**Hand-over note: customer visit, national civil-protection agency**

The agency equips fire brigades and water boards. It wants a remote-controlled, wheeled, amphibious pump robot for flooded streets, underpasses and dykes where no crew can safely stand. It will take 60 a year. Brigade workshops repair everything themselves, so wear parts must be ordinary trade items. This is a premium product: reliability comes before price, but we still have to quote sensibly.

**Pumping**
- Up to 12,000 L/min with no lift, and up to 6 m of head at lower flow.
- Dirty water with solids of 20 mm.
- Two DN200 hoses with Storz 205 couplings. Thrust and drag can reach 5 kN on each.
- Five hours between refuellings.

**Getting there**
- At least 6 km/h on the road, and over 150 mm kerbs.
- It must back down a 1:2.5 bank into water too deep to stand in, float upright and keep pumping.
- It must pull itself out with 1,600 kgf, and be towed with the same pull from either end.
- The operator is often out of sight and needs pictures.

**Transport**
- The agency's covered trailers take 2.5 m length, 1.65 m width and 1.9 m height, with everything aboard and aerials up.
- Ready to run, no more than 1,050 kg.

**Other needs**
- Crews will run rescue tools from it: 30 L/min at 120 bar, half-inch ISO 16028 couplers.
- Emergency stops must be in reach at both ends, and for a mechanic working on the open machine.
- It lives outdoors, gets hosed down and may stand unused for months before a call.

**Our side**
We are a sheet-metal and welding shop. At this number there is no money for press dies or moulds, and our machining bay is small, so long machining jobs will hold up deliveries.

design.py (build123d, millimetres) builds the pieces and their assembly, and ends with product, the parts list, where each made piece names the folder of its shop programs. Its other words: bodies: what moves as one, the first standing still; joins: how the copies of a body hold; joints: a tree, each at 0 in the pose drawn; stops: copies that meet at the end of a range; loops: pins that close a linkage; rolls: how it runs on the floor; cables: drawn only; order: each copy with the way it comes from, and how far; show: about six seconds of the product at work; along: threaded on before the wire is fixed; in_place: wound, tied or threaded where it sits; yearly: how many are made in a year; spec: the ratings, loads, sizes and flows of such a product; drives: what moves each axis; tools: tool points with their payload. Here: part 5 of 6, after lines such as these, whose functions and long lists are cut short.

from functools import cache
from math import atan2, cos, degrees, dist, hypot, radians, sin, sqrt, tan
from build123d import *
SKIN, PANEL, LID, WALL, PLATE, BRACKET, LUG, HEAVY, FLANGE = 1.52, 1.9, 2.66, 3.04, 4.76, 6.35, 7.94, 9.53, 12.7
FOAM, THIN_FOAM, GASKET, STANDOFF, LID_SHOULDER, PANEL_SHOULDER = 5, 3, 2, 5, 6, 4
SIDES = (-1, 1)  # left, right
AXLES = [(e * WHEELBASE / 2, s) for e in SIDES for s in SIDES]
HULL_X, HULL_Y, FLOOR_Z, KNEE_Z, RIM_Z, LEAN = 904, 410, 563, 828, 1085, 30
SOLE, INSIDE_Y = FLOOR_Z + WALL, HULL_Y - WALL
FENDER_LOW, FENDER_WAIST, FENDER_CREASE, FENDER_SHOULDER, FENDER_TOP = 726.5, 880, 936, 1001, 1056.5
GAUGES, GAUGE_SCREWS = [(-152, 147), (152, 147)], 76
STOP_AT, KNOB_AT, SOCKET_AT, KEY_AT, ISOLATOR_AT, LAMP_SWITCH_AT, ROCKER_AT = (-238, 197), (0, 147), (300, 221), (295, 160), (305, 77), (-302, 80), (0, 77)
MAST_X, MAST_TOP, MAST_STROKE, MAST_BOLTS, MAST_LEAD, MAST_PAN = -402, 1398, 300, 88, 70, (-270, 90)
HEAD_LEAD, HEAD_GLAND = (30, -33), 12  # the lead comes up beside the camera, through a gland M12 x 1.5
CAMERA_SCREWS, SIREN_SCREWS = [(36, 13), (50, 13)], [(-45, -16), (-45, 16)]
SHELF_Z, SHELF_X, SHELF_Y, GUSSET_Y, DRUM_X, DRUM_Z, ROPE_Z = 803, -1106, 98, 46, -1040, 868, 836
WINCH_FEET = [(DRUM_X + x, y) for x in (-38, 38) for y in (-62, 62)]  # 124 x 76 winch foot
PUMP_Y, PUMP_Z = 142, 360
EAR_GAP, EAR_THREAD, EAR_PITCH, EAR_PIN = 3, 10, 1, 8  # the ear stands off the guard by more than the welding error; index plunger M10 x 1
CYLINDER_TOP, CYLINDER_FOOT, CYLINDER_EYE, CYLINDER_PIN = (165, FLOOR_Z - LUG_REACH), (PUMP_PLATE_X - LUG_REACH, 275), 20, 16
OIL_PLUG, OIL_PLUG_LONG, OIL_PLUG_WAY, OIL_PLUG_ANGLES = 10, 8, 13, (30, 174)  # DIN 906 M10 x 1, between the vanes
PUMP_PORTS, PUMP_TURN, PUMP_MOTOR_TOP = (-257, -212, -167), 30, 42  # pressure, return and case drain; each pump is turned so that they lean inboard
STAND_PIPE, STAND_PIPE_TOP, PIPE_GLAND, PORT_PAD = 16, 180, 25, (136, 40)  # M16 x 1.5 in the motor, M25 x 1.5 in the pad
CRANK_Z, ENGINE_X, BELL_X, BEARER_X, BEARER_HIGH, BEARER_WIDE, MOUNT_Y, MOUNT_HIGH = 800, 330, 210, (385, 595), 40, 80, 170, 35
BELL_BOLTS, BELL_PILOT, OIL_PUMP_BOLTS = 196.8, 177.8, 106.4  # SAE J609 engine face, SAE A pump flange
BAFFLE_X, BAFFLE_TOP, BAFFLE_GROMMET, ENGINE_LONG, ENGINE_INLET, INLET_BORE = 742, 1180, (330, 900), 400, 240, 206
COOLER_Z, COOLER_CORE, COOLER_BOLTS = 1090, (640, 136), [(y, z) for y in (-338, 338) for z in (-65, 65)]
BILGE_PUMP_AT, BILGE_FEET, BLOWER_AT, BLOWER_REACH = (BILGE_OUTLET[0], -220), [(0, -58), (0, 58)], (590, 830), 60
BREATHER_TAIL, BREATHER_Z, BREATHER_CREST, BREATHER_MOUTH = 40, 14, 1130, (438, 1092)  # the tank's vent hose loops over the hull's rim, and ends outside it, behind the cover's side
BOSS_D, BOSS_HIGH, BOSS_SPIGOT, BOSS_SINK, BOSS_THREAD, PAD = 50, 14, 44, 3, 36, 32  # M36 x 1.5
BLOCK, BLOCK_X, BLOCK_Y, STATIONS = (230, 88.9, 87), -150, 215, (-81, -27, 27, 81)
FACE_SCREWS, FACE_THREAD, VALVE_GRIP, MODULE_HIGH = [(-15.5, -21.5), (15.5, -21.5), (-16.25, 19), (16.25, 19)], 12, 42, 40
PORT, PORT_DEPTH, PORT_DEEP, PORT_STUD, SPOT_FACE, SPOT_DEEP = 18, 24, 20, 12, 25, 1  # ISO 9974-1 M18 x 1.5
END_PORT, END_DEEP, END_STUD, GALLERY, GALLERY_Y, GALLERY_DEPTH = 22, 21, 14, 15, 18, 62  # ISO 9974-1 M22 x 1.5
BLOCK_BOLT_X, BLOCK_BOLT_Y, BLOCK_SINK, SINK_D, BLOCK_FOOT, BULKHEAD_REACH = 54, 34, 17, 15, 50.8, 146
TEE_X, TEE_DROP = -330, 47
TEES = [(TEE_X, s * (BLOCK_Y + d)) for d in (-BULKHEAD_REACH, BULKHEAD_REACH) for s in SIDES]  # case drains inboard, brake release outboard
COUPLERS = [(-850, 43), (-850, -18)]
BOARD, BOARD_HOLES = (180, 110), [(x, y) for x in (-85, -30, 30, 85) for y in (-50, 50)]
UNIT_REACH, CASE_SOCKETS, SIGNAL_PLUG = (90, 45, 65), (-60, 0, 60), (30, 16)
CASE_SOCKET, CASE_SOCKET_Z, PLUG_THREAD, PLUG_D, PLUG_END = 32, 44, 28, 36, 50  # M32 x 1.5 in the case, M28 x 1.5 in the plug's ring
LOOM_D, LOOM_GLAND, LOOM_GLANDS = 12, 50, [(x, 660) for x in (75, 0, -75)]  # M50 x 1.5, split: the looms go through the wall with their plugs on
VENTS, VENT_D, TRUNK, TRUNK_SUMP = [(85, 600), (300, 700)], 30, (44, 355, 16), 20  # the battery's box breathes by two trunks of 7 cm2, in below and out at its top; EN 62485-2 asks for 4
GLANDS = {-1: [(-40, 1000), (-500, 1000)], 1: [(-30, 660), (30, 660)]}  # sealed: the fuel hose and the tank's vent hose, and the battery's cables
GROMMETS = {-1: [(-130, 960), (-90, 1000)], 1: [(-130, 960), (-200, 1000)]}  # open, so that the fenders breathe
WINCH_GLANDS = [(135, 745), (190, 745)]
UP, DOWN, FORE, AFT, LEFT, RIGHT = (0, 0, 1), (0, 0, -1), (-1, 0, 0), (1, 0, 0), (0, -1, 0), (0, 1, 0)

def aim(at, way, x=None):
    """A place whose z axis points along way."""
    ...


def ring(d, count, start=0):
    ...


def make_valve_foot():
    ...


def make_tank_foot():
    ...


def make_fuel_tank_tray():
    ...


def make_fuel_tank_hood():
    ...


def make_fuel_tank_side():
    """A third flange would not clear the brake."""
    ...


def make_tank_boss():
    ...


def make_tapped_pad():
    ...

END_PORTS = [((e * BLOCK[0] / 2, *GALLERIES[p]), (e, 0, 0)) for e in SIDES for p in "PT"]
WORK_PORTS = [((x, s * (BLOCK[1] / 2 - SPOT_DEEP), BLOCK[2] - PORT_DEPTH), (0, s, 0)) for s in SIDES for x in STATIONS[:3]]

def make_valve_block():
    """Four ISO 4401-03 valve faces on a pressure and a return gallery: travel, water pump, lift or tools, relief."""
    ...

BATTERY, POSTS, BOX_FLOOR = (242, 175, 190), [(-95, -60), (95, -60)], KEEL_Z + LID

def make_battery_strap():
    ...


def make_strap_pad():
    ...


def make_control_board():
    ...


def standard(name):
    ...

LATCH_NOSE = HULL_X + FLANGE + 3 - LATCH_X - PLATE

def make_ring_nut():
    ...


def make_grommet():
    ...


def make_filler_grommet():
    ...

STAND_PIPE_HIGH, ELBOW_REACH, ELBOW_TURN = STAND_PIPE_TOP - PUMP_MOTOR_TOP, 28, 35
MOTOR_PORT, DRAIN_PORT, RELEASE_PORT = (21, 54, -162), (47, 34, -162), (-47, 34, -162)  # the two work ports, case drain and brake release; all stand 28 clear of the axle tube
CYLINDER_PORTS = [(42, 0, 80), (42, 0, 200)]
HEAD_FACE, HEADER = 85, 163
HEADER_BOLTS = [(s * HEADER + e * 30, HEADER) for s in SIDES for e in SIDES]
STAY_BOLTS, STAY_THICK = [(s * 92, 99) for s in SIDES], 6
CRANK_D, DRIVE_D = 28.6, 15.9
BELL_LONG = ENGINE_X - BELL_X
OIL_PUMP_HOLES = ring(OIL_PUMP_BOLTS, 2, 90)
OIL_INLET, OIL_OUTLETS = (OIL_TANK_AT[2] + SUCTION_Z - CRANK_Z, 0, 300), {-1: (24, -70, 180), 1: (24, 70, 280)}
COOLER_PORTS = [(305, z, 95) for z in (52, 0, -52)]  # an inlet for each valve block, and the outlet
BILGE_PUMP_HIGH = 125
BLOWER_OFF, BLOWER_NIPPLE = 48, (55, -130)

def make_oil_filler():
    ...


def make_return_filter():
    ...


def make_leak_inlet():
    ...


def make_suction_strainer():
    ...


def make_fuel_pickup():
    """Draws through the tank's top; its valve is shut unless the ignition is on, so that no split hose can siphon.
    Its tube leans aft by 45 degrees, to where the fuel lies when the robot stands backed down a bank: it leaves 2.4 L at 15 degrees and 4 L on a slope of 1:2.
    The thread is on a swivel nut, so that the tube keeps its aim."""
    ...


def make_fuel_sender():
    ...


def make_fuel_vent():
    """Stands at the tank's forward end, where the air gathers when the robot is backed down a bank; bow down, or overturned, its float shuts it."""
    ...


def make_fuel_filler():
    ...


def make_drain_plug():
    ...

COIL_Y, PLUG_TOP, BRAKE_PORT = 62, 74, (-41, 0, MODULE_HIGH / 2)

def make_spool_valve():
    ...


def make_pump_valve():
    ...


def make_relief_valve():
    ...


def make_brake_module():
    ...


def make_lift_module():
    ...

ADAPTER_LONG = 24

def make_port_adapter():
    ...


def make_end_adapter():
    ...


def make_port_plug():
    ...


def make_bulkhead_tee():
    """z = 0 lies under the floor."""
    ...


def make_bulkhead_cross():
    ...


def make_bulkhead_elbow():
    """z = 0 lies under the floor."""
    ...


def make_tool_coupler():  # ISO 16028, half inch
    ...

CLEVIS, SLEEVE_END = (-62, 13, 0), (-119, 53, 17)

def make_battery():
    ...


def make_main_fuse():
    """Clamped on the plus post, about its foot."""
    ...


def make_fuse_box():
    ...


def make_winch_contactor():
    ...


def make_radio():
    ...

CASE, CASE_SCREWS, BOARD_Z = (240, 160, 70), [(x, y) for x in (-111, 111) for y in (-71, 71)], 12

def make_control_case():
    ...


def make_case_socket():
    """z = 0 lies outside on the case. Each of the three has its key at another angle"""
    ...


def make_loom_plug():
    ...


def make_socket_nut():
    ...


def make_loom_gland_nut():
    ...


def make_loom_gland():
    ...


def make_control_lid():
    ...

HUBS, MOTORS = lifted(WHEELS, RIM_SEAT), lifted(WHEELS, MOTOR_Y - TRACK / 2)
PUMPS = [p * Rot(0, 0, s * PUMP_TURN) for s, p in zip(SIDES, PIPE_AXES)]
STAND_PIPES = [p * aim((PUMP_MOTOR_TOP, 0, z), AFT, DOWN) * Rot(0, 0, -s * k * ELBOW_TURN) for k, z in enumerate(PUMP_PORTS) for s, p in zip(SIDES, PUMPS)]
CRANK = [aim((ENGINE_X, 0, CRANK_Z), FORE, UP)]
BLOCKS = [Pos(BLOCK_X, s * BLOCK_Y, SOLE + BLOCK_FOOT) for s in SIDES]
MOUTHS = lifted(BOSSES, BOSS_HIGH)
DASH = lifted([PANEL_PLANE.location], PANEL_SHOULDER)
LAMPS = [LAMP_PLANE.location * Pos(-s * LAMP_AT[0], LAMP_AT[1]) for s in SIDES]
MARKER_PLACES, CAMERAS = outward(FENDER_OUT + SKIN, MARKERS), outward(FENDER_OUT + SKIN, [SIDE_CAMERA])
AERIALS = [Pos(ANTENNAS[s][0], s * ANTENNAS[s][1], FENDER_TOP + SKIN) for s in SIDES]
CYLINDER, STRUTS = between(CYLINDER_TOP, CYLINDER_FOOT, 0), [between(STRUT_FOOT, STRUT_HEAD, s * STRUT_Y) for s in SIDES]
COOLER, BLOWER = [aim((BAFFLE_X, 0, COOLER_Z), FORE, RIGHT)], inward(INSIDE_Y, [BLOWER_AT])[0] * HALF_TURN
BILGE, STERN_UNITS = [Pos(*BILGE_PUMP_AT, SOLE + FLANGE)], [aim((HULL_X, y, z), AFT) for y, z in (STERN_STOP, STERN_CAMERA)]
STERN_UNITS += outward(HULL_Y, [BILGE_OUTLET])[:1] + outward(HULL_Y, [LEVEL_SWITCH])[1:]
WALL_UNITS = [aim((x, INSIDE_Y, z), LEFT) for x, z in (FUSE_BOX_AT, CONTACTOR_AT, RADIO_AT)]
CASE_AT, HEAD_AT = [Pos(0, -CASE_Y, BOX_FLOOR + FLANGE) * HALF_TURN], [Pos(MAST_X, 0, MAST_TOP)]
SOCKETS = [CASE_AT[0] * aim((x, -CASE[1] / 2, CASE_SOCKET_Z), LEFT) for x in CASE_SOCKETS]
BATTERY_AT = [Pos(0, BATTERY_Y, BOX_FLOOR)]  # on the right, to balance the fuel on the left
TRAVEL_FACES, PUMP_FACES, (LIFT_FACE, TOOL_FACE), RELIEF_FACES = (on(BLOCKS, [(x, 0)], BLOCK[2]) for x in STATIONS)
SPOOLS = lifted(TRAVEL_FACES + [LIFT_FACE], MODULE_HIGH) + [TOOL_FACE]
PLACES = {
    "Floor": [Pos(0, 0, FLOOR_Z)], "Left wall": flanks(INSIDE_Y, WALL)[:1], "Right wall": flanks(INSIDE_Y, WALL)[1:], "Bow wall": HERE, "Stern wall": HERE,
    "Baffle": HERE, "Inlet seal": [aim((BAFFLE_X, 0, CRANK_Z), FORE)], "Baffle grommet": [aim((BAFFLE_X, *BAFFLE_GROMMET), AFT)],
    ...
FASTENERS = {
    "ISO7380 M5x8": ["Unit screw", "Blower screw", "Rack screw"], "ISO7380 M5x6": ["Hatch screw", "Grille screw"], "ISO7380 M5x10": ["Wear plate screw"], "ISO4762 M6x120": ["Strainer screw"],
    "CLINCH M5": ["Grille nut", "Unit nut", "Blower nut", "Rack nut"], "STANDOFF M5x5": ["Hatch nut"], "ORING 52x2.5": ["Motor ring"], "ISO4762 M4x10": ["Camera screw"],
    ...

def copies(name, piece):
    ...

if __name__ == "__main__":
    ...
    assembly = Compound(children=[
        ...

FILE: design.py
        *copies("Fuel tank tray", make_fuel_tank_tray()),  # Fuel tank tray
        *copies("Fuel tank hood", make_fuel_tank_hood()),  # Fuel tank hood
        *copies("Fuel tank side", make_fuel_tank_side()),  # Fuel tank side
        *copies("Tank boss", make_tank_boss()),  # Tank boss
        *copies("Tank foot", make_tank_foot()),  # Tank foot
        *copies("Foot screw", standard("ISO4762 M8x16")),  # Foot screw
        *copies("Tapped pad", make_tapped_pad()),  # Tapped pad
        *copies("Tank screw", standard("ISO4762 M8x12")),  # Tank screw
        *copies("Oil filler", make_oil_filler()),  # Oil filler
        *copies("Return filter", make_return_filter()),  # Return filter
        *copies("Leak inlet", make_leak_inlet()),  # Leak inlet
        *copies("Oil drain plug", make_drain_plug()),  # Oil drain plug
        *copies("Suction strainer", make_suction_strainer()),  # Suction strainer
        *copies("Fuel filler", make_fuel_filler()),  # Fuel filler
        *copies("Filler grommet", make_filler_grommet()),  # Filler grommet
        *copies("Fuel pickup", make_fuel_pickup()),  # Fuel pickup
        *copies("Fuel sender", make_fuel_sender()),  # Fuel sender
        *copies("Fuel vent", make_fuel_vent()),  # Fuel vent
        *copies("Drain plug", make_drain_plug()),  # Drain plug
        *copies("Valve foot", make_valve_foot()),  # Valve foot
        *copies("Valve block", make_valve_block()),  # Valve block
        *copies("Block screw", standard("ISO4762 M8x80")),  # Block screw
        *copies("Brake module", make_brake_module()),  # Brake module
        *copies("Lift module", make_lift_module()),  # Lift module
        *copies("Spool valve", make_spool_valve()),  # Spool valve
        *copies("Pump valve", make_pump_valve()),  # Pump valve
        *copies("Relief valve", make_relief_valve()),  # Relief valve
        *copies("Stack screw", standard("ISO4762 M5x90")),  # Stack screw
        *copies("Valve screw", standard("ISO4762 M5x50")),  # Valve screw
        *copies("End adapter", make_end_adapter()),  # End adapter
        *copies("Port adapter", make_port_adapter()),  # Port adapter
        *copies("Port plug", make_port_plug()),  # Port plug
        *copies("Bulkhead elbow", make_bulkhead_elbow()),  # Bulkhead elbow
        *copies("Bulkhead cross", make_bulkhead_cross()),  # Bulkhead cross
        *copies("Bulkhead tee", make_bulkhead_tee()),  # Bulkhead tee
        *copies("Tool coupler", make_tool_coupler()),  # Tool coupler
        *copies("Bulkhead nut", make_ring_nut()),  # Bulkhead nut
        *copies("Grommet", make_grommet()),  # Grommet
        *copies("Battery", make_battery()),  # Battery
        *copies("Battery strap", make_battery_strap()),  # Battery strap
        *copies("Strap pad", make_strap_pad()),  # Strap pad
        *copies("Main fuse", make_main_fuse()),  # Main fuse
        *copies("Strap screw", standard("ISO4762 M8x12")),  # Strap screw
        *copies("Control case", make_control_case()),  # Control case
        *copies("Control board", make_control_board()),  # Control board
        *copies("Board screw", standard("ISO4762 M3x8")),  # Board screw
        *copies("Control lid", make_control_lid()),  # Control lid
        *copies("Control lid screw", standard("ISO4762 M4x12")),  # Control lid screw
        *copies("Case screw", standard("ISO4762 M8x12")),  # Case screw
        *copies("Case socket", make_case_socket()),  # Case socket
        *copies("Socket nut", make_socket_nut()),  # Socket nut
        *copies("Loom plug", make_loom_plug()),  # Loom plug
        *copies("Loom gland", make_loom_gland()),  # Loom gland
        *copies("Loom gland nut", make_loom_gland_nut()),  # Loom gland nut
        *copies("Fuse box", make_fuse_box()),  # Fuse box
        *copies("Winch contactor", make_winch_contactor()),  # Winch contactor
        *copies("Radio", make_radio()),  # Radio
        *copies("Unit screw", standard("ISO7380 M5x8")),  # Unit screw
        *copies("Unit nut", standard("CLINCH M5")),  # Unit nut
    ])


# ---- The product

def every(*names):
    return [f"{name}-{k + 1}" for name in names for k in range(len(PLACES[name]))]


def share(k, of, *names):
    """The copies that belong to the k-th of so many like units."""
    return [copy for name in names for copy in every(name)[k::of]]


def place_of(copy):
    name, number = copy.rsplit("-", 1)
    return PLACES[name][int(number) - 1]


def point(place, x=0, y=0, z=0):
    return [round(v, 2) for v in (place * Pos(x, y, z)).position]


def made(material, finish, *names):
    return {name: {"folder": name.lower().replace(" ", "_"), "material": material, "finish": finish} for name in names}


def bought(what, finish, grams, *threads, **more):
    return {"bought": what, "finish": finish, "grams": grams, **({"threads": list(threads)} if threads else {}), **more}


def thread(male, d, pitch, start, end):
    return {"male": male, "d": d, "pitch": pitch, "from": list(start), "to": list(end)}


def stud(d, pitch, z0, z1):
    return thread(True, d, pitch, (0, 0, z0), (0, 0, z1))


def tapped(d, pitch, points, z0, z1):
    return [thread(False, d, pitch, (x, y, z0), (x, y, z1)) for x, y in points]


def join(kind, these, those):
    """Each of these with one of those, in turn."""
    these, those = (every(v) if isinstance(v, str) else v for v in (these, those))
    return [[a, those[k % len(those)], kind] for k, a in enumerate(these)]


def put(what, way=UP, travel=2400):
    return [{"put": every(what) if isinstance(what, str) else what, "from": [round(v, 4) for v in way], "travel": travel}]


def lead(what, *moves):
    return [{"put": every(what) if isinstance(what, str) else what, "path": [list(m) for m in moves]}]


def sided(what, sense=1, travel=2400):
    what = every(what) if isinstance(what, str) else what
    return put(what[0::2], (0, -sense, 0), travel) + put(what[1::2], (0, sense, 0), travel)


def axial(what, travel=60, sense=1):
    """Each copy comes along its own z axis."""
    ways = {}
    for copy in every(what) if isinstance(what, str) else what:
        ways.setdefault(tuple(round(sense * v, 4) + 0 for v in place_of(copy).z_axis.direction), []).append(copy)
    return [step for way, names in ways.items() for step in put(names, way, travel)]


def inside(what, back, *onward):
    """Each copy comes from outside by the onward moves, the last of them long, and ends by going back along its own z axis."""
    ways = {}
    for copy in every(what) if isinstance(what, str) else what:
        ways.setdefault(tuple(round(back * v, 3) + 0 for v in place_of(copy).z_axis.direction), []).append(copy)
    return [step for way, names in ways.items() for step in lead(names, way, *onward[:-1], [1200 * v for v in onward[-1]])]


def round_pump(what):
    what = every(what) if isinstance(what, str) else what
    return inside([c for c in what if place_of(c).position.Z > PUMP_Z], 30, UP) + inside([c for c in what if place_of(c).position.Z < PUMP_Z], 30, DOWN)


def first(*names):
    return [{"put": list(names)}]


def group(name, *steps):
    return [{"group": name, "steps": sum(steps, [])}]


def run(d, finish, *corners):
    """A hose or cable through corners, which it rounds; a corner off the hull is given as (body, point)."""
    corners = [(c[0], Vector(c[1])) if isinstance(c[0], str) else ("hull", Vector(c)) for c in corners]
    ways = [(b - a).normalized() for (_, a), (_, b) in zip(corners, corners[1:])]
    through = [(*corners[0], ways[0])]
    for (body, at), before, after in zip(corners[1:], ways, ways[1:]):
        back = 3.2 * d * tan(radians(before.get_angle(after)) / 2)
        through += [(body, at - before * back, before), (body, at + after * back, after)]
    through.append((*corners[-1], ways[-1]))
    kept = [b for a, b in zip(through, through[1:-1]) if (b[1] - a[1]).dot(a[2]) > 2]
    return {"d": d, "finish": finish, "through": [[body, [round(v, 1) for v in at], [round(v, 3) for v in way]] for body, at, way in [through[0], *kept, through[-1]]]}


def hose(d, *corners):
    return run(d, "black rubber", *corners)


def pipe(*corners):
    """Bent steel tube 15 x 1.5 with cutting rings."""
    return run(15, "zinc steel", *corners)


def wire(d, *corners):
    return run(d, "#303030 plastic" if d < 10 else "red plastic", *corners)


def mouth(place, z, clear):
    """A fitting's end, and a point straight out from it."""
    return point(place, 0, 0, z), point(place, 0, 0, z + clear)


def port(side, index, clear=70):
    """A valve block's ports: pressure and return forward, pressure and return aft, three on its left, three on its right."""
    return mouth(BLOCKS[side > 0] * aim(*(END_PORTS + WORK_PORTS)[index]), ADAPTER_LONG, clear)


def behind(at, depth, du=0):
    return mouth(DASH[0] * Pos(at[0] + du, at[1]), -depth, -45)[::-1]

def outer_lines(k):
    """One side's hoses under the floor: travel, brake release, case drains and water pump.
    The motors are all alike, so the brake port is the forward one on the left and the aft one on the right.
    The valve blocks are alike too: each pump is fed from port B, which is inboard on the left and outboard on the right, where feed and return cross."""
    s, lane, low, reach = SIDES[k], FLOOR_Z - 28, FLOOR_Z - TEE_DROP, BULKHEAD_REACH - 32
    near, far, travel, pump = s * (BLOCK_Y - reach), s * (BLOCK_Y + reach), BLOCK_X + STATIONS[0], BLOCK_X + STATIONS[1]
    motors, drain, brake = MOTORS[k::2], TEES[k][1], TEES[k + 2][1]
    front, rear = ([point(motor, e * s * MOTOR_PORT[0], *MOTOR_PORT[1:]) for e in SIDES] for motor in motors)
    releases, drains = ([point(motor, *at) for motor in motors] for at in (RELEASE_PORT, DRAIN_PORT))

    def elbow(n, clear):
        return [point(STAND_PIPES[k + 2 * n], ELBOW_REACH + v, 0, STAND_PIPE_HIGH) for v in (clear, 0)]

    def swinging(*corners):
        return [("cradle", c) for c in corners]

    feed, back, leak = elbow(0, 140), elbow(1, 45), elbow(2, 25)
    inboard, outboard = [(pump, near, lane), (pump, s * 175, lane)], [(pump, far, lane), (pump, s * 255, lane)]
    from_b, to_a = ((inboard + [(-40, -175, lane), (90, -70, lane)], outboard + [(-40, -255, lane), (100, -130, lane)]) if s < 0 else
                    (outboard + [(-70, 255, lane + 13), (80, 70, lane + 13)], inboard[:1] + [(pump, 200, lane), (-20, 195, lane - 10), (110, 130, lane - 10)]))
    last_drain = [(650, s * 315, 495), (*drains[1][:2], 495)] if s < 0 else [(450, s * 315, 495), (*drains[1][:2], 450)]
    return [hose(16, (travel, far, lane), (travel, s * 262, lane), (*front[0][:2], lane), front[0]),
            hose(16, front[1], (*front[1][:2], 475), (-560, s * 360, 470), (560, s * 360, 470), (*rear[0][:2], 475), rear[0]),
            hose(16, (travel, near, lane), (travel, s * 190, lane), (-130, s * 215, 510), (*rear[1][:2], 520), rear[1]),
            *[hose(10, (TEE_X + e * 28, brake, low), (end[0] - e * 35, brake, low), (*end[:2], low), end) for e, end in zip(SIDES, releases)],
            hose(10, (TEE_X - 28, drain, low), (-420, drain, low), (*drains[0][:2], low), drains[0]),
            hose(10, (TEE_X, drain + s * 28, lane), (TEE_X, s * 135, lane), (-290, s * 315, 497), *last_drain, drains[1]),
            hose(19, *from_b, *swinging(*feed)),
            hose(19, *to_a, *swinging((310, *back[0][1:]), *back)),
            hose(10, (TEE_X + 28, drain, low), (-40, drain, low - 10), (110, s * 185, 500), *swinging((310, s * 140, 525), (503, s * 140, lane), *leak))]


def oil_lines():
    lane, stud_top, lines = FLOOR_Z - 28, FLOOR_Z + 28, []
    for k, s in enumerate(SIDES):
        lines += outer_lines(k)
        for n in range(6):
            start, turn = port(s, 4 + n, BULKHEAD_REACH - BLOCK[1] / 2 + SPOT_DEEP - ADAPTER_LONG)
            if s < 0 or n % 3 < 2:
                lines.append(pipe(start, turn, (*turn[:2], stud_top)))
        release, leak = point(TRAVEL_FACES[k], *BRAKE_PORT), point(MOUTHS[2], 40, s * 11, 16)
        lines += [hose(10, release, (TEE_X, *release[1:]), (*TEES[k + 2], release[2]), (*TEES[k + 2], stud_top)),
                  hose(10, (*TEES[k], stud_top), (*TEES[k], 720), (TEE_X - 25, *leak[1:]), leak),
                  hose(6, *port(s, 0, 22), (-305, s * 278, 800), (-680, s * 272, 900), *behind(GAUGES[s < 0], 34)),
                  hose(19, point(CRANK[0], *OIL_OUTLETS[s]), (ENGINE_X - OIL_OUTLETS[s][2], s * 150, CRANK_Z + OIL_OUTLETS[s][0]), *port(s, 2, 75)[::-1])]
    x = BLOCK_X + STATIONS[2]
    for (e, turn, cross, side), (u, _, w) in zip(((-1, -283, -20, -14), (1, -148, -40, 14)), CYLINDER_PORTS):
        lines.append(hose(12, (x, e * (BULKHEAD_REACH - 32) - BLOCK_Y, lane), (x, turn, lane), (cross, turn, 488), (cross, side, 488), (CYLINDER_TOP[0] - 110, side, 460),
                          ("cylinder", point(CYLINDER, u + 55, 0, w)), ("cylinder", point(CYLINDER, u, 0, w))))
    inner, outer = port(1, 6, 80), port(1, 9, 80)
    left, right, cooled = (mouth(COOLER[0] * Pos(x, y), z, clear)[::-1] for (x, y, z), clear in zip(COOLER_PORTS, (87, 157, 167)))
    return lines + [pipe(*inner, (*inner[1][:2], 865), (-340, 295, 865), (-800, 290, 670), (COUPLERS[0][0], 150, 665), (*COUPLERS[0], 665), (*COUPLERS[0], stud_top)),
                    pipe(*outer, (*outer[1][:2], 775), (-400, 335, 775), (-800, 315, 700), (COUPLERS[1][0], 150, 700), (*COUPLERS[1], 700), (*COUPLERS[1], stud_top)),
                    hose(48, point(MOUTHS[3], 0, 0, 50), point(CRANK[0], *OIL_INLET)),
                    hose(19, *port(-1, 3, 260), (250, 290, 642), (560, 300, 690), *left),
                    hose(19, *port(1, 3, 120), (200, 325, 790), (490, 325, 820), *right),
                    hose(25, *cooled[::-1], (385, 340, 835), (110, 280, 850), (5, 165, 900), point(MOUTHS[1], 250, 0, 34), point(MOUTHS[1], 64, 0, 34))]  # round the silencer, outboard and below


def service_lines():
    """Fuel, the vent of the fuel tank's fender, bilge water, the battery's gas, and the fuel tank's own vent."""
    (gx, gz), (vx, vz), tap = GLANDS[-1][0], GROMMETS[-1][-1], point(MOUTHS[6], 40, 0, 14)
    nipple, outlet = point(BLOWER, *BLOWER_NIPPLE, BLOWER_OFF), point(STERN_UNITS[2], 0, 0, -36)
    gas, (tx, tz), trunk = [point(BATTERY_AT[0], BATTERY[0] / 2 + x, 60, BATTERY[2] - 14) for x in (0, 50)], VENTS[1], INSIDE_Y - TRUNK[2] / 2
    tail, (ax, az), (out, low) = point(MOUTHS[8], BREATHER_TAIL, 0, BREATHER_Z), GLANDS[-1][1], BREATHER_MOUTH
    return [hose(10, tap, (gx, *tap[1:]), (gx, -490, gz), (gx, -345, gz), (60, -350, 880), (330, -365, 770), (370, -270, 760), (370, -120, 760)),
            hose(16, (vx, -500, FENDER_LOW + 8), (vx, -500, vz), (vx, -320, vz), (120, -330, 790), (440, *nipple[1:]), nipple),
            hose(20, point(BILGE[0], 0, 0, BILGE_PUMP_HIGH), (*BILGE_PUMP_AT, outlet[2]), outlet),
            hose(6, *gas, (tx, 470, tz), (tx, trunk, tz), (tx, trunk, tz - TRUNK_SUMP + TRUNK[1])),
            hose(10, tail, (ax, *tail[1:]), (ax, -490, az), (ax, -345, az), (ax, -345, BREATHER_CREST), (ax, -out, BREATHER_CREST), (ax, -out, low))]


def wiring():
    def fuse():
        """The next plug on the face of the fuse and relay box."""
        k = next(plug)
        return mouth(WALL_UNITS[0] * Pos(-68 + 17 * (k % 9), 40 - 26 * (k // 9)), 50, 40)

    def radio(u, v):
        return mouth(WALL_UNITS[2] * Pos(u, v), 28, 40)

    plug, lines, under_rack = iter(range(36)), [], [(-450, 310, 915), (-260, 300, 915)]
    contactor = [mouth(WALL_UNITS[1] * Pos(x, y), 45, 45) for x in (-18, 18) for y in (-18, 18)]
    earth, live, isolator = [(350, 250, 700), (350, 120, 700)], mouth(DASH[0] * Pos(ISOLATOR_AT), -55, -75)[::-1], behind(ISOLATOR_AT, 55, -10)[::-1]
    posts = mouth(PLACES["Main fuse"][0] * Pos(26, 0), 48, 70), mouth(BATTERY_AT[0] * Pos(POSTS[1]), BATTERY[2] + 18, 70)
    ways = [(-30, 345, 740), (-100, 388, 738), (-745, 380, 725), (-750, 260, 620), (-752, -305, 625), *live], [(180, 345, 690), *earth]
    for (x, z), post, way in zip(GLANDS[1], posts, ways):
        lines.append(wire(10, *post, (x, 500, z), (x, 345, z), *way))
    lines += [wire(10, *contactor[3], (-540, 330, 800), (-400, 358, 805), (-150, 358, 810), (0, 352, 775), (150, 355, 745), (300, 300, 715), *earth), wire(8, *fuse(), (-600, 290, 850), *contactor[3][::-1]),
              wire(10, *isolator, (-755, -100, 850), (-755, 290, 850), *contactor[1][::-1]), wire(10, *isolator, (-760, -150, 935), (-720, 240, 930), *fuse()[::-1]),
              wire(8, *fuse(), (-700, 220, 950), (-745, -150, 955), *live), wire(4, *fuse(), (-680, 250, 980), *behind(ISOLATOR_AT, 55, 7)),
              wire(10, *contactor[1], (-560, 325, 845), (-300, 330, 840), (60, 320, 850), (400, 215, 750), (430, 155, 750), (ENGINE_X + 135, 155, 750))]
    for (y, z), (end, clear) in zip(WINCH_GLANDS, (contactor[0], contactor[2])):
        lines.append(wire(10, end, clear, (-765, 315, clear[2] - 25), (-790, y + 40, z), (-835, y, z), (DRUM_X, y, z), (DRUM_X, y, DRUM_Z - 54)))
    lines.append(wire(4, *fuse(), (-640, 300, 860), *mouth(WALL_UNITS[1], 45, 45)[::-1]))
    for at, depth in ((STOP_AT, 50), (KNOB_AT, 30), (SOCKET_AT, 35), (KEY_AT, 45), (LAMP_SWITCH_AT, 30), (ROCKER_AT, 28)):
        lines.append(wire(5, *fuse(), (-680, 250, 980), *behind(at, depth)))
    lines += [wire(8, *fuse(), (-300, 290, 915), (60, 290, 885), (360, 235, 830), (360, 120, 830)), wire(8, *fuse(), (-300, 275, 925), (60, 275, 895), (340, 225, 850), (345, 120, 850)),
              wire(5, *fuse(), (-300, 320, 905), (0, 355, 920), (600, 360, 920), (595, 240, 985), (590, 180, COOLER_Z), point(COOLER[0], 180, 0, 120)),
              wire(5, *fuse(), (-400, 310, 900), *radio(-40, 0)[::-1]), wire(4, *fuse(), (-430, 220, 920), (-445, -50, 925), *mouth(MOUTHS[2], 44, 30)[::-1]),
              wire(5, *fuse(), (-300, 240, 925), (-20, -270, 925), (440, -330, 860), (590, -290, 840), *mouth(BLOWER, BLOWER_OFF + 42, 20)[::-1][1:])]
    ends = [mouth(STERN_UNITS[0], -50, -30), mouth(STERN_UNITS[1], -26, -40), [point(BILGE[0], 0, y, 70) for y in (29, 90)], mouth(STERN_UNITS[3], -24, -40)]
    for start, (end, clear), (u, v) in zip((fuse(), radio(-10, -18), fuse(), fuse()), ends, ring(9, 4, 45)):
        y, z = BAFFLE_GROMMET[0] + u, BAFFLE_GROMMET[1] + v
        lines.append(wire(5, *start, (-240, y, z), (0, y + 25, z), (600, y + 25, z), (680, y, z), (790, y, z), clear, end))
    left, right = ([point(place, x, COIL_Y, PLUG_TOP - 14) for x in (80, 14)] for place in RELIEF_FACES)
    looms = [[(75, -345, 760), *left], [(0, -345, 866), (0, 200, 866), (11, 277, 830), *right], [(-75, -345, 740), (-30, -290, 900), (-300, 250, 922), *fuse()[::-1]]]
    for socket, (x, z), way in zip(SOCKETS, LOOM_GLANDS, looms):
        lines.append(run(LOOM_D, "#303030 plastic", *mouth(socket, PLUG_END, 40), (x, -465, z), (x, -345, z), *way))
    # Inside the case, pigtails join the board's plugs to the sockets; the signal cores share the trunk's
    for (x, y), socket in zip([(x, -44) for x in CASE_SOCKETS] + [SIGNAL_PLUG], SOCKETS + SOCKETS[2:]):
        onward = mouth(socket, -11, -25)[::-1]
        lines.append(wire(6, point(CASE_AT[0], x, y, BOARD_Z + 2), *[point(CASE_AT[0], x, y, CASE_SOCKET_Z)] * (y > 0), *onward))
    lines += [wire(5, *fuse(), *under_rack, *mouth(button, -50, -75)[::-1]) for button in PLACES["Service stop button"]]
    for k, s in enumerate(SIDES):
        over = point(RELIEF_FACES[k], 0, COIL_Y, PLUG_TOP + MODULE_HIGH + 24)
        for valve, e in ((SPOOLS[k], -1), (SPOOLS[k], 1), (PUMP_FACES[k], 1), (SPOOLS[k + 2], -1), (SPOOLS[k + 2], 1)):
            end = point(valve, 0, e * COIL_Y, PLUG_TOP)
            lines.append(wire(5, point(RELIEF_FACES[k], 0, COIL_Y, PLUG_TOP), over, (*end[:2], over[2]), end))
        gx, gz = GROMMETS[s][0]
        ends = [mouth(LAMPS[k], 0, -50), mouth(CAMERAS[k], -26, -40), *(mouth(MARKER_PLACES[k + n], 0, -27) for n in (0, 2))]
        ends += [[point(MOUTHS[6], u, -46, 14) for u in (12, 60)], [point(MOUTHS[7], u, 0, 16) for u in (14, 60)]] * (s < 0)
        detours = [[], [], [], [(-20, s * 698, gz)], [(-20, -460, 1030)], [(-70, -600, 1030)]]
        for n, ((end, clear), (u, v), detour) in enumerate(zip(ends, ring(11, 6, 45), detours)):
            start = radio(-10 + 12 * s, 18) if n == 1 else [*fuse(), under_rack[0]]
            lines.append(wire(4, *start, under_rack[1], (gx + u, s * 300 if s > 0 else 100, gz + v), (gx + u, s * 470, gz + v), *detour, clear, end))
        gx, gz = GROMMETS[s][-1] if s > 0 else (gx, gz)
        lines.append(wire(4, *radio(30 + 12 * s, 0), (gx, s * 300 if s > 0 else 100, gz), (gx, s * 460, gz), *([(0, 695, 1000)] if s > 0 else []), *mouth(AERIALS[k], -22, -30)[::-1]))
    under = [(-620, 220, 1030), ("cover", (-600, 160, 1160))]
    coil = [("cover", (MAST_X + 38 * cos(radians(a)), 38 * sin(radians(a)), 1244 + (a - 60) / 14)) for a in range(60, 961, 45)]
    lines += [wire(6, *fuse(), *under, ("cover", (MAST_X - 80, 0, 1120)), ("cover", (MAST_X - 28, 0, 1120))),
              wire(7, *fuse(), *under, ("cover", (-500, 55, 1175)), ("cover", (MAST_X + 30, 55, 1175)), ("cover", (MAST_X + MAST_LEAD, 0, 1175)), ("cover", (MAST_X + MAST_LEAD, 0, 1242)), *coil,
                   ("head", (MAST_X - 8, -46, 1322)), ("head", point(HEAD_AT[0], *HEAD_LEAD, -60)), ("head", point(HEAD_AT[0], *HEAD_LEAD, 6)))]
    # Above its gland the lead parts, to the camera's side and the siren's back
    x, y = HEAD_LEAD
    for way in ([(x, y, 40), (x, -22, 40)], [(x, y, 24), (10, y, 24), (-5, -12, 24), (-24, -12, 24)]):
        lines.append(wire(3, *[("head", point(HEAD_AT[0], *at)) for at in [(x, y, 6), *way]]))
    return lines


def rope():
    tail = Vector(SLEEVE_END) + (Vector(SLEEVE_END) - Vector(CLEVIS)) / 2
    return run(6, "stainless steel", (DRUM_X - 29, 0, ROPE_Z + 2), (-1182, 0, ROPE_Z + 2), point(PLACES["Hook"][0], *tail), point(PLACES["Hook"][0], *SLEEVE_END))


def wheel_steps(k):
    out = (0, AXLES[k][1], 0)
    return (put([f"Hub-{k + 1}"], out) + put(share(k, 4, "Hub plug"), out) + put([f"Hub washer-{k + 1}"], out) + put([f"Hub nut-{k + 1}"], out)
            + put(share(k, 4, "Rim", "Tyre"), out) + put(share(k, 4, "Wheel screw"), out))


def pump_group(k):
    def its(*names):
        return share(k, 2, *names)

    inner, outer, flanges = its("Bearing inner"), its("Bearing outer"), its("Pump flange")
    return (group(f"shaft {k + 1}", first(*its("Pump shaft")), put([inner[0], outer[0]], FORE), put([inner[1], outer[1]], AFT))
            + group(f"pump tube {k + 1}", first(*its("Pump tube")), put(flanges[:1], FORE), put(flanges[1:], AFT), axial(its("Port pad")))
            + group(f"pump {k + 1}", first(*its("Diffuser")), put(its("Lip seal"), FORE), put([f"@shaft {k + 1}"], FORE), put(its("Seal seat", "Seal face"), AFT), axial(its("Chamber plug"), 120),
                    put(its("Impeller key"), PUMPS[k].x_axis.direction), put(its("Impeller"), AFT),
                    put(its("Impeller washer"), AFT), put(its("Impeller nut"), AFT), put(its("Motor ring"), FORE), put(its("Pump motor", "Pump motor shaft"), FORE), put(its("Pump motor screw"), FORE),
                    put(its("Pump gasket")[1:], FORE), put([f"@pump tube {k + 1}"], FORE), axial(its("Pipe gland")), axial(its("Stand pipe"), 200),
                    put(its("Inlet casing"), AFT), put(its("Casing screw"), AFT), round_pump(its("Casing nut")), group(f"basket {k + 1}", first(*its("Strainer")), put(its("Basket wall"), FORE)), put([f"@basket {k + 1}"], AFT), put(its("Strainer screw"), AFT)))


def fender_group(k, hand):
    def its(*names):
        return share(k, 2, *names)

    out, lamps = (0, SIDES[k], 0), every("Open lamp") if k else every("Guarded lamp")
    return group(f"{hand} fender".lower(), first(f"{hand} fender-1"), axial(its("Hatch nut"), 20, -1), put([f"Tank boss-{11 + k}"], DOWN), put([f"{hand} recess-1"], (0, -SIDES[k], 0)), put([f"{hand} nose-1"], FORE),
                 put(its("Fender end"), AFT), group(f"fender back {k + 1}", first(*its("Fender back")), axial(its("Fender standoff"), sense=-1), axial(its("Apron rivet"))), put([f"@fender back {k + 1}"], (0, -SIDES[k], 0)),
                 put(its("Fender gasket"), (0, -SIDES[k], 0)), axial(lamps), [] if k else axial("Lamp guard"), axial(its("Lamp screw")), put(its("Marker lamp", "Marker lens", "Side camera"), out), put(its("Marker screw"), out),
                 put(every("Video antenna" if k else "Control antenna")), axial(its("Fender nut")[:1], 30), lead(its("Fender nut")[1:], (0, 0, -90), (60, 0, 0), (0, -900 * SIDES[k], 0)))


def tank_group(name, feet, bosses, way, inner=(), last=()):
    return group(name.lower(), first(f"{name} tray-1"), list(inner), put(f"{name} hood", way), list(last), axial(bosses), axial(feet, sense=-1))


def axle_group(k):
    """Tube and flange are welded and machined on the bench; the tube is then welded to the skirt from inside, before the rail goes on."""
    out = (0, AXLES[k][1], 0)
    return group(f"axle {k + 1}", first(f"Axle tube-{k + 1}"), put([f"Motor flange-{k + 1}"], out)) + put([f"@axle {k + 1}"], out)


def lid_group(k):
    inner = (0, -SIDES[k], 0)
    return group(f"lid {k + 1}", first(f"Box lid-{k + 1}"), put([f"Lid rib-{k + 1}"], inner), put(share(k, 2, "Blind nut"), inner)) + put([f"@lid {k + 1}"], (0, SIDES[k], 0))


def duct_group(k):
    def its(*names):
        return share(k, 2, *names)

    return group(f"duct {k + 1}", first(*its("Fixed duct", "Swinging duct")), axial(its("Duct clamp")), put(its("Outlet coupling"), FORE), put(its("Outlet seal"), FORE))


def end_pipe_group(k):
    def its(*names):
        return share(k, 2, *names)

    return group(f"end pipe {k + 1}", first(*its("End pipe")), put(its("Pipe claw")[:2], AFT), put(its("Pipe claw")[2:], FORE), put(its("Pipe ear"), FORE), put(its("Hose coupling"), FORE),
                 lead(its("Pipe plunger"), (-20, 0, 0), (0, 0, 200))) + put([f"@end pipe {k + 1}"])


def hinge(name, on_body, moves, at, axis, **more):
    return {"name": name, "type": "hinge", "on": on_body, "moves": moves, "at": list(at), "axis": list(axis), **more}


def slide(name, on_body, moves, place, stroke, **more):
    return {"name": name, "type": "slide", "on": on_body, "moves": moves, "at": point(place), "axis": list(place.z_axis.direction), "range": [0, stroke], **more}


def spot(xz, y=0):
    return [xz[0], y, xz[1]]


STEEL, BLACK, RED, ZINC = "mild steel S235", "#1d1e22 paint", "#d10a10 paint", "zinc steel"
HANDS, WHEEL_NAMES = ("left", "right"), [f"{end} {hand} wheel" for end in ("front", "rear") for hand in ("left", "right")]
M22, M36 = stud(22, 1.5, 0, -14), stud(BOSS_THREAD, 1.5, 0, -14)
WHEEL_MOTOR, ALLOY_WHEEL = "orbital hydraulic wheel motor 475 mL/rev 175 bar with spring-applied disc brake 900 N m and case drain, tapered roller bearings, 35 mm taper", "ATV wheel, tubeless tyre 25x11-8 on alloy rim 4x110"
PUMP_MOTOR, SEAL = "hydraulic gear motor 19 mL/rev 210 bar with run-down check valve and case drain, tang drive", "mechanical seal 25 x 42, silicon carbide faces, NBR bellows and cup"
ENGINE = "petrol motor, V-twin engine 993 cm3 26 kW 3600 rpm with electronic throttle, fuel pump, and ignition-protected 12 V starter and 50 A alternator"
OIL_PUMP = "tandem gear pump 11.5 + 11.5 mL/rev 250 bar, SAE A, with suction elbow 38"
MARKER, DUCT = "LED marker lamp 12 V 3 W, IP67", "flexible rubber hump hose DN200 x 300, bends 15 degrees"
RAM, STRUT = "hydraulic cylinder 40/19, 160 bar, with counterbalance valve on the rod side, set to 60 bar, pilot ratio 4.5:1", "gas strut 22/10, 450 N, the left one with locking sleeve"
PLUNGER, SHOULDER = "spring-loaded index plunger M20x1.5, pin 10, stroke 10, with lock-out", "shoulder screw DIN 923 M4x{}, stainless, thread precoated with sealant"
WINCH, MAST = "winch 1600 kgf: motor 12 V 1.1 kW, planetary gearbox 153:1 with load brake, IP67", "electric telescopic mast actuator 12 V 36 W, 300 stroke, self-locking, end switches, with pan servo 2 N m"
END_STUD_THREAD, BULKHEAD_STUD = stud(END_PORT, 1.5, 0, -END_STUD), stud(22, 1.5, 0, 16)
PADS, LUGS_ALL, EYES, CHEEKS, CAPS, EYE_POSTS, TANK_BOSSES = (every(n) for n in ("Tapped pad", "Cylinder lug", "Tow eye", "Cheek", "Rail cap", "Eye post", "Tank boss"))
FENDERS, COVER_SIDES, BEVELS, WALLS = (every(f"Left {n}", f"Right {n}") for n in ("fender", "cover side", "bevel", "wall"))
NOSES, RECESSES = every("Left nose", "Right nose"), every("Left recess", "Right recess")
COVER_SKIN = ["Brow", "Deck", "Left cover side", "Right cover side", "Left bevel", "Right bevel", "Ledge", "Hump side", "Fin cap", "Fin cheek", "Hump back", "Cover tail",
              "Well roof", "Cover bar", "Hinge bar", "Mast doubler", "Strut lug", "Cover knuckle", "Hinge web", "Latch tab"]

product = {
    "name": "Amphibious flood pump robot",
    "yearly": 60,
    "pieces": {
        **made(STEEL, BLACK, "Floor", "Left wall", "Right wall", "Bow wall", "Stern wall", "Baffle", "Skirt", "Rail", "Cheek", "Rail cap", "Axle tube", "Motor flange", "Eye post", "Winch post", "Box shell", "Box top", "Box frame",
               "Box lid", "Lid rib", "Wear plate", "Strut boss", "Hull knuckle", "Guard arm", "Outlet plate", "Saddle", "Pump plate", "Cradle pipe", "Cradle arm",
               "Pivot seat", "Pivot eye", "Cylinder lug", "Floor beam", "Bow beam", "Engine bearer", "Valve foot", "Tank foot", "Oil tank tray", "Oil tank hood", "Oil baffle", "Fuel tank tray", "Fuel tank hood", "Fuel tank side", "Tank boss", "Tapped pad", "Battery strap",
               "Latch keeper", "Vent trunk", "Stop shelf", "Outlet beam", "Outlet rib", "Pipe rack"),
        **made("structural steel S355", BLACK, "Tow eye", "Winch plate", "Winch shelf", "Winch gusset", "Hose guard"),
        **made(STEEL, RED, "Left fender", "Right fender", "Left nose", "Right nose", "Left recess", "Right recess", "Fender end", "Fender back", "Fender standoff", "Front hatch", "Rear hatch", "Panel", *COVER_SKIN),
        **made("stainless steel 304", "stainless steel", "Grille", "Lamp guard", "Hinge pin", "Strainer", "Basket wall", "Pump shaft", "Impeller"),
        **made("stainless steel 420", "stainless steel", "Cylinder pin"),
        **made("aluminium 6061-T6", BLACK, "Pump tube", "Pump flange", "Port pad", "End pipe", "Pipe claw", "Pipe ear"),
        **made("aluminium 6061-T6", "aluminium", "Valve block"),
        **made("aluminium A356", BLACK, "Diffuser", "Inlet casing", "Outlet coupling"),
        **made("rubber EPDM", "black rubber", "Pump gasket"),
        **made("foam", "black rubber", "Box gasket", "Fender gasket", "Front hatch gasket", "Rear hatch gasket", "Panel gasket", "Inlet seal", "Strap pad"),  # closed-cell EPDM
        **made("PA12", RED, "Head shell", "Head base"),
        **made("steel C45", BLACK, "Hub"),
        **made("FR4", "green", "Control board"),
        **{name: {"bought": size, "finish": "stainless steel"} for size, names in FASTENERS.items() for name in names},
        "Motor ring": {"bought": "ORING 52x2.5", "finish": "black rubber", "material": "rubber NBR"},
        "Lid screw": bought(SHOULDER.format(LID_SHOULDER), "stainless steel", 2.6, stud(4, 0.7, 0, -5)), "Panel screw": bought(SHOULDER.format(PANEL_SHOULDER), "stainless steel", 2.2, stud(4, 0.7, 0, -5)),
        "Blind nut": bought("closed-end clinch nut M5, stainless", "stainless steel", 2.5, *tapped(5, 0.8, [(0, 0)], -0.9, 9)),
        "Fender screw": bought("flanged button head screw M5x10 with sealing face, stainless", "stainless steel", 4, stud(5, 0.8, 0, -10)),
        "Apron rivet": bought("self-clinching dome-head pin 5 x 5, stainless", "stainless steel", 1.6),
        "Hub washer": bought("heavy washer DIN 7349 21 x 44 x 8, steel 200 HV, black zinc flake", "blackened steel", 74),
        "Weld nut": bought("weld nut DIN 929 M10", BLACK, 10, *tapped(10, 1.5, [(0, 0)], 0, 8), material=STEEL),
        "Latch body": bought(PLUNGER, "stainless steel", 70, stud(20, 1.5, 0, LATCH_NOSE)), "Latch pin": bought(PLUNGER, "black plastic", 45),
        **{name: bought("bulkhead nut M22x1.5", ZINC, 14, *tapped(22, 1.5, [(0, 0)], 0, 7)) for name in ("Fender nut", "Panel nut", "Stern nut", "Shelf nut", "Bulkhead nut")},
        "Bearing inner": {"bought": "BEARING 6205"}, "Bearing outer": {"bought": "BEARING 6205"},
        "Wheel motor": bought(WHEEL_MOTOR, BLACK, 21000), "Motor shaft": bought(WHEEL_MOTOR, "steel", 900, stud(20, 1.5, 10, 59)),
        "Rim": bought(ALLOY_WHEEL, "polished aluminium", 2600, material="aluminium A356"), "Tyre": bought(ALLOY_WHEEL, "black rubber", 11000, material="rubber NR"),
        "Pump motor": bought(PUMP_MOTOR, BLACK, 3200, *[thread(False, STAND_PIPE, 1.5, (PUMP_MOTOR_TOP, 0, z), (PUMP_MOTOR_TOP - 16, 0, z)) for z in PUMP_PORTS]), "Pump motor shaft": bought(PUMP_MOTOR, "steel", 90),
        "Stand pipe": bought("hydraulic stand pipe 16 x 2 with M16x1.5 O-ring stud and swivel elbow, stainless", "stainless steel", 210, stud(STAND_PIPE, 1.5, 0, -12)),
        "Pipe gland": bought("compression gland M25x1.5 for 16, IP68 5 bar, with O-ring", "chrome", 60, stud(PIPE_GLAND, 1.5, 0, -9)),
        "Seal seat": bought(SEAL, "black rubber", 25, material="rubber NBR"), "Seal face": bought(SEAL, "black rubber", 50, material="rubber NBR"),  # rings and spring are inside 2.5 of rubber, which its seat squeezes by 12%
        "Impeller key": bought("parallel key DIN 6885 A 6x6x32 A4", "stainless steel", 9),
        "Lip seal": bought("radial shaft seal DIN 3760 25x42x7, NBR", "black rubber", 12, material="rubber NBR"),
        "Chamber plug": bought("screw plug DIN 906 M10x1, stainless, thread precoated with sealant", "stainless steel", 4, stud(OIL_PLUG, 1, 0, -OIL_PLUG_LONG)),
        "Outlet seal": bought("radial lip seal 8 x 9 x 1/2 inch, NBR with stainless spring", "black rubber", 160, material="rubber NBR"),
        "Hose coupling": bought("Storz 205 hose coupling with weld neck and seal", BLACK, 3200, material="aluminium 6061-T6"),
        "Pipe plunger": bought("spring-loaded index plunger M10x1, pin 5, stroke 8, stainless", "stainless steel", 22, stud(EAR_THREAD, EAR_PITCH, 0, -HEAVY)),
        **{name: bought(DUCT, "black rubber", 1200, material="rubber EPDM") for name in ("Fixed duct", "Swinging duct")},  # one hose, drawn as two halves that slide in each other
        "Duct clamp": bought("bolted band hose clamp 201-213 W4", "stainless steel", 260, material="stainless steel 304"),
        "Pivot bush": bought("plain bearing bush 20x23x20, bronze", "bronze", 18, material="phosphor bronze"),
        "Pivot screw": bought("shoulder screw ISO 7379 20 x 25, M16, stainless", "stainless steel", 160, stud(16, 2, 0, -22)),
        "Strut screw": bought("shoulder screw ISO 7379 10 x M8, stainless", "stainless steel", 22, stud(8, 1.25, 0, -11)),
        "Cylinder barrel": bought(RAM, BLACK, 1900), "Cylinder rod": bought(RAM, "chrome", 750), "Strut tube": bought(STRUT, BLACK, 420), "Strut rod": bought(STRUT, "chrome", 290),
        "Strut sleeve": bought(STRUT, ZINC, 390),
        "Engine": bought(ENGINE, "#2c2d31 paint", 56400, *[thread(False, 10, 1.5, (0, y, z), (24, y, z)) for y, z in ring(BELL_BOLTS, 4, 45)],
                         *[thread(False, 8, 1.25, (HEAD_FACE, y, z), (HEAD_FACE + 18, y, z)) for y, z in HEADER_BOLTS], *[thread(False, 8, 1.25, (0, y, z), (18, y, z)) for y, z in STAY_BOLTS]),
        "Crankshaft": bought(ENGINE, "steel", 600), "Muffler": bought("engine exhaust silencer with heat shield, stays, lagged headers and stack with rain flap", "stainless steel", 6200),
        "Engine mount": bought("rubber anti-vibration mount 50 x 35, two M10 studs", "black rubber", 170, stud(10, 1.5, 0, -16), stud(10, 1.5, MOUNT_HIGH, MOUNT_HIGH + 28)),
        "Engine hub": bought("jaw coupling hub size 28, bore 28.6 keyed", "steel", 700, thread(False, 8, 1.25, (-33, 0, 39), (-CRANK_D / 2, 0, 39))),
        "Pump hub": bought("jaw coupling hub size 28, bore 15.9 keyed", "steel", 780, thread(False, 8, 1.25, (-33, 0, 91), (-DRIVE_D / 2, 0, 91))),
        "Spider": bought("jaw coupling spider size 28, 98 Shore A", "red plastic", 35, material="TPU"),
        "Bell housing": bought("bell housing SAE J609 to SAE A", "aluminium", 2100, *tapped(10, 1.5, OIL_PUMP_HOLES, BELL_LONG, BELL_LONG - 16)),
        "Oil pump": bought(OIL_PUMP, "aluminium", 6200), "Oil pump shaft": bought(OIL_PUMP, "steel", 130),
        "Oil cooler": bought("oil cooler 160 W/K with bypass valve and three guarded brushless fans, 12 V 135 W", "#2c2d31 paint", 8500, *tapped(8, 1.25, COOLER_BOLTS, 0, 18)),
        "Bilge pump": bought("submersible bilge pump 50 L/min with float switch, 12 V 40 W, ignition-protected", "#d8d8d8 plastic", 650),
        "Bilge outlet": bought("hull outlet M22x1.5 with seal and non-return flap", "black plastic", 30, M22),
        "Bilge blower": bought("bilge blower 3 m3/min with ducts, 12 V 35 W, ignition-protected", "black plastic", 800),
        "Leak inlet": bought("leak oil inlet M36x1.5 with down-pipe and temperature sensor", ZINC, 380, M36),
        "Oil filler": bought("filler breather with dipstick M36x1.5", "black plastic", 150, M36), "Return filter": bought("tank-top return filter 10 um 100 L/min M36x1.5 with down-pipe", "white paint", 1300, M36),
        "Suction strainer": bought("suction strainer 125 um with hose tail M36x1.5", ZINC, 420, M36), "Fuel pickup": bought("fuel dip tube with gauze, swivel nut M36x1.5 and normally shut solenoid valve 12 V 8 W", "brass", 440, M36),
        "Fuel sender": bought("reed chain fuel level sender 250 with float in a damping tube, M36x1.5, 10 to 180 ohm", "stainless steel", 260, M36),
        "Level switch": bought("optical liquid level switch M22x1.5 with seal, 12 V, IP68", "black plastic", 35, M22),
        "Fuel filler": bought("sealed fuel cap with overpressure valve and neck M36x1.5", "#2c2d31 plastic", 160, M36),
        "Fuel vent": bought("fuel tank vent valve with roll-over float, flame arrester and swivel hose tail, M36x1.5", "aluminium", 90, M36),
        **{name: bought("screw plug M36x1.5 with sealing ring", "brass", 190, M36) for name in ("Drain plug", "Oil drain plug")},
        "Spool valve": bought("proportional 4/3 valve ISO 4401-03, 45 L/min, motor spool, two coils 12 V 18 W", "#2c2d31 paint", 2000),
        "Pump valve": bought("4/2 valve ISO 4401-03, 60 L/min, P shut at rest and open to B when on, coil 12 V 18 W", "#2c2d31 paint", 1500),
        "Relief valve": bought("proportional bypass valve ISO 4401-03, normally open, with 140 bar relief, coil 12 V 18 W", "#2c2d31 paint", 1600),
        "Brake module": bought("sandwich plate ISO 4401-03 with two counterbalance valves and brake release shuttle", ZINC, 1400),
        "Lift module": bought("sandwich plate ISO 4401-03 with two 4 L/min meter-in flow regulators and a 15 bar relief on the lowering side", ZINC, 1200),
        "Port adapter": bought("tube fitting 15 with ISO 9974 stud M18x1.5 and seal", ZINC, 60, stud(PORT, 1.5, 0, -PORT_STUD)),

        "End adapter": bought("hose adapter with ISO 9974 stud M22x1.5 and seal", ZINC, 85, END_STUD_THREAD), "Port plug": bought("plug ISO 9974 M22x1.5 with seal", ZINC, 58, END_STUD_THREAD),
        "Bulkhead elbow": bought("hydraulic bulkhead elbow M22x1.5 with bonded seal", ZINC, 170, BULKHEAD_STUD),
        "Bulkhead tee": bought("hydraulic bulkhead tee M22x1.5 with bonded seal", ZINC, 200, BULKHEAD_STUD),
        "Bulkhead cross": bought("hydraulic bulkhead cross M22x1.5 with bonded seal", ZINC, 215, BULKHEAD_STUD),
        "Tool coupler": bought("flat-face bulkhead coupler ISO 16028 half inch with bonded seal", ZINC, 230, BULKHEAD_STUD),
        "Winch": bought(WINCH, "#26272b paint", 6800, *tapped(8, 1.25, [(x - DRUM_X, y) for x, y in WINCH_FEET], SHELF_Z - DRUM_Z, SHELF_Z - DRUM_Z + 16)), "Winch drum": bought(WINCH, "#26272b paint", 1400),
        "Wound rope": bought("steel wire rope 6 mm, 10 m, wound on its drum", ZINC, 1500),
        "Fairlead": bought("roller fairlead", ZINC, 1500), "Hook": bought("clevis slip hook of the winch rope", "#c9957f paint", 260),
        "Mast column": bought(MAST, "#35363a paint", 2600), "Mast tube": bought(MAST, "#35363a paint", 950), "Mast rotor": bought(MAST, "#35363a paint", 140, *tapped(6, 1, [(-10, 0), (10, 0)], 0, -14)),
        "Mast camera": bought("camera module 1080p IP68 12 V 3 W", "black plastic", 110, *tapped(4, 0.7, CAMERA_SCREWS, 0, 8)), "Siren": bought("siren 12 V 15 W", "black plastic", 160, *tapped(4, 0.7, SIREN_SCREWS, 0, 8)),
        "Cover rest": bought("rubber buffer 30 x 18 with M6 stud", "black rubber", 25, stud(6, 1, 0, -12)), "Grommet": bought("rubber cable grommet 25", "black rubber", 3, material="rubber EPDM"),
        "Deck grommet": bought("rubber cable grommet 16", "black rubber", 2, material="rubber EPDM"), "Baffle grommet": bought("rubber cable grommet 25 for 2 mm sheet", "black rubber", 3, material="rubber EPDM"),
        "Filler grommet": bought("rubber grommet 44, bore 40", "black rubber", 4, material="rubber NBR"), "Cable gland": bought("cable gland M20x1.5 IP68 with O-ring", "chrome", 38, stud(20, 1.5, 0, -15)),
        "Main fuse": bought("battery post clamp with terminal fuse 200 A", "red plastic", 140),
        **{name: bought("emergency stop button 22 mm, 2 NC 10 A, IP67", "red plastic", 70, M22) for name in ("Stop button", "Stern stop button", "Service stop button")},
        "Stern camera": bought("flush wide-angle camera 1080p IP68 12 V 2 W, looking 40 degrees down", "black plastic", 60, M22), "Throttle knob": bought("throttle potentiometer 10k 22 mm, IP67", "#55565a plastic", 40, M22),
        "Tether socket": bought("capped socket for the handset cable, IP67", "black plastic", 45, M22), "Key switch": bought("ignition key switch 12 V 30 A, IP67", "black plastic", 90, M22),
        "Isolator": bought("battery isolator switch 12 V 300 A with early-break auxiliary contact, IP67", "#d9432a plastic", 210, M22), "Lamp switch": bought("toggle switch 12 V 15 A, IP67", "chrome", 40, M22),
        "Rocker": bought("winch rocker switch 12 V 10 A, IP67", "#3a3b3f plastic", 25, material="PA6"), "Gauge": bought("pressure gauge 63 mm 250 bar, front flange", "chrome", 210),
        "Side camera": bought("flush camera 1080p IP68 12 V 2 W", "black plastic", 60, M22), "Control antenna": bought("whip antenna 433 MHz on a spring base", "#2c2d31 plastic", 230, M22),
        "Video antenna": bought("whip antenna 1.4 GHz on a spring base", "#2c2d31 plastic", 170, M22), "Marker lamp": bought(MARKER, "black plastic", 35), "Marker lens": bought(MARKER, "#d8d8d8 plastic", 25),
        "Guarded lamp": bought("flat LED work lamp 12 V 18 W, IP67", "#26272b plastic", 280), "Open lamp": bought("LED work lamp with clear lens 12 V 18 W, IP67", "#b9bcc4 plastic", 340),
        "Battery": bought("AGM starter battery 12 V 60 Ah with central degassing and flame arrester", "black plastic", 17500), "Fuse box": bought("fuse and relay box 12 V 100 A with 80 A inlet fuse, 70 A alternator fuse and main relay, IP67", "black plastic", 750),
        "Winch contactor": bought("sealed reversing winch contactor 12 V 250 A, ignition-protected", "black plastic", 620), "Radio": bought("radio transceiver and video sender with four-way switcher, 12 V 8 W", "aluminium", 300),
        "Control case": bought("die-cast enclosure 240 x 160 x 70, IP67", "grey paint", 900, *tapped(4, 0.7, CASE_SCREWS, CASE[2], CASE[2] - 14), *tapped(3, 0.5, BOARD_HOLES, BOARD_Z, 3)),
        "Control lid": bought("die-cast enclosure lid 240 x 160 with seal", "grey paint", 400),
        "Case socket": bought("keyed circular bulkhead socket M32x1.5, up to 31 contacts of 13 A, IP68", "black plastic", 45, stud(CASE_SOCKET, 1.5, 0, -11), stud(PLUG_THREAD, 1.5, 3, 18)),
        "Socket nut": bought("lock nut M32x1.5", "chrome", 12, *tapped(CASE_SOCKET, 1.5, [(0, 0)], 0, 5)),
        "Loom plug": bought("keyed circular cable plug with screw ring M28x1.5, up to 31 contacts of 13 A, IP68", "black plastic", 60, *tapped(PLUG_THREAD, 1.5, [(0, 0)], 6, 18)),
        "Loom gland": bought("cable gland M50x1.5 with split insert, for a cable of 12 with a plug up to 40, IP68", "black plastic", 55, stud(LOOM_GLAND, 1.5, 0, -14)),
        "Loom gland nut": bought("lock nut M50x1.5", "black plastic", 12, *tapped(LOOM_GLAND, 1.5, [(0, 0)], 0, 7)),
        "Head gland": bought("cable gland M12x1.5 IP68 with O-ring", "black plastic", 4, stud(HEAD_GLAND, 1.5, 0, -8)),
        "Head gland nut": bought("lock nut M12x1.5", "chrome", 2, *tapped(HEAD_GLAND, 1.5, [(0, 0)], 0, 3)),
    },
    "bodies": {
        "hull": ["Floor-1"],
        **{name: share(k, 4, "Motor shaft", "Hub", "Hub washer", "Hub nut", "Hub plug", "Rim", "Tyre", "Wheel screw") for k, name in enumerate(WHEEL_NAMES)},
        "cradle": every("Swinging duct", "Saddle", "Pump plate", "Cradle pipe", "Cradle arm", "Pivot seat", "Pivot screw", "Pump tube", "Pump flange", "Pump gasket", "Pump screw", "Diffuser", "Inlet casing", "Casing screw",
                        "Casing nut", "Strainer", "Strainer screw", "Basket wall", "Bearing outer", "Seal seat", "Lip seal", "Chamber plug", "Motor ring", "Port pad", "Pipe gland", "Stand pipe", "Pump motor", "Pump motor screw") + LUGS_ALL[2:] + every("Duct clamp")[2:] + ["Cylinder pin-2", "Pin clip-2"],
        **{f"{hand} impeller": share(k, 2, "Pump shaft", "Bearing inner", "Seal face", "Impeller key", "Impeller", "Impeller washer", "Impeller nut", "Pump motor shaft") for k, hand in enumerate(HANDS)},
        "cylinder": ["Cylinder barrel-1"], "piston": ["Cylinder rod-1"], "drum": ["Winch drum-1", "Wound rope-1"],
        "crank": every("Crankshaft", "Engine hub", "Spider", "Pump hub", "Engine hub screw", "Pump hub screw", "Oil pump shaft"),
        "cover": every(*COVER_SKIN, "Grille", "Grille nut", "Grille screw", "Mast column", "Mast screw", "Deck grommet", "Latch body", "Latch nut") + every("Strut screw")[2:], "latch": ["Latch pin-1"],
        "mast": ["Mast tube-1"], "head": every("Mast rotor", "Head base", "Head shell", "Mast camera", "Siren", "Head bolt", "Head screw", "Camera screw", "Head gland", "Head gland nut"),
        **{f"{hand} strut {part}": [f"Strut {part}-{k + 1}"] + share(k, 2, "Strut sleeve") * (part == "rod") for k, hand in enumerate(HANDS) for part in ("tube", "rod")},
    },
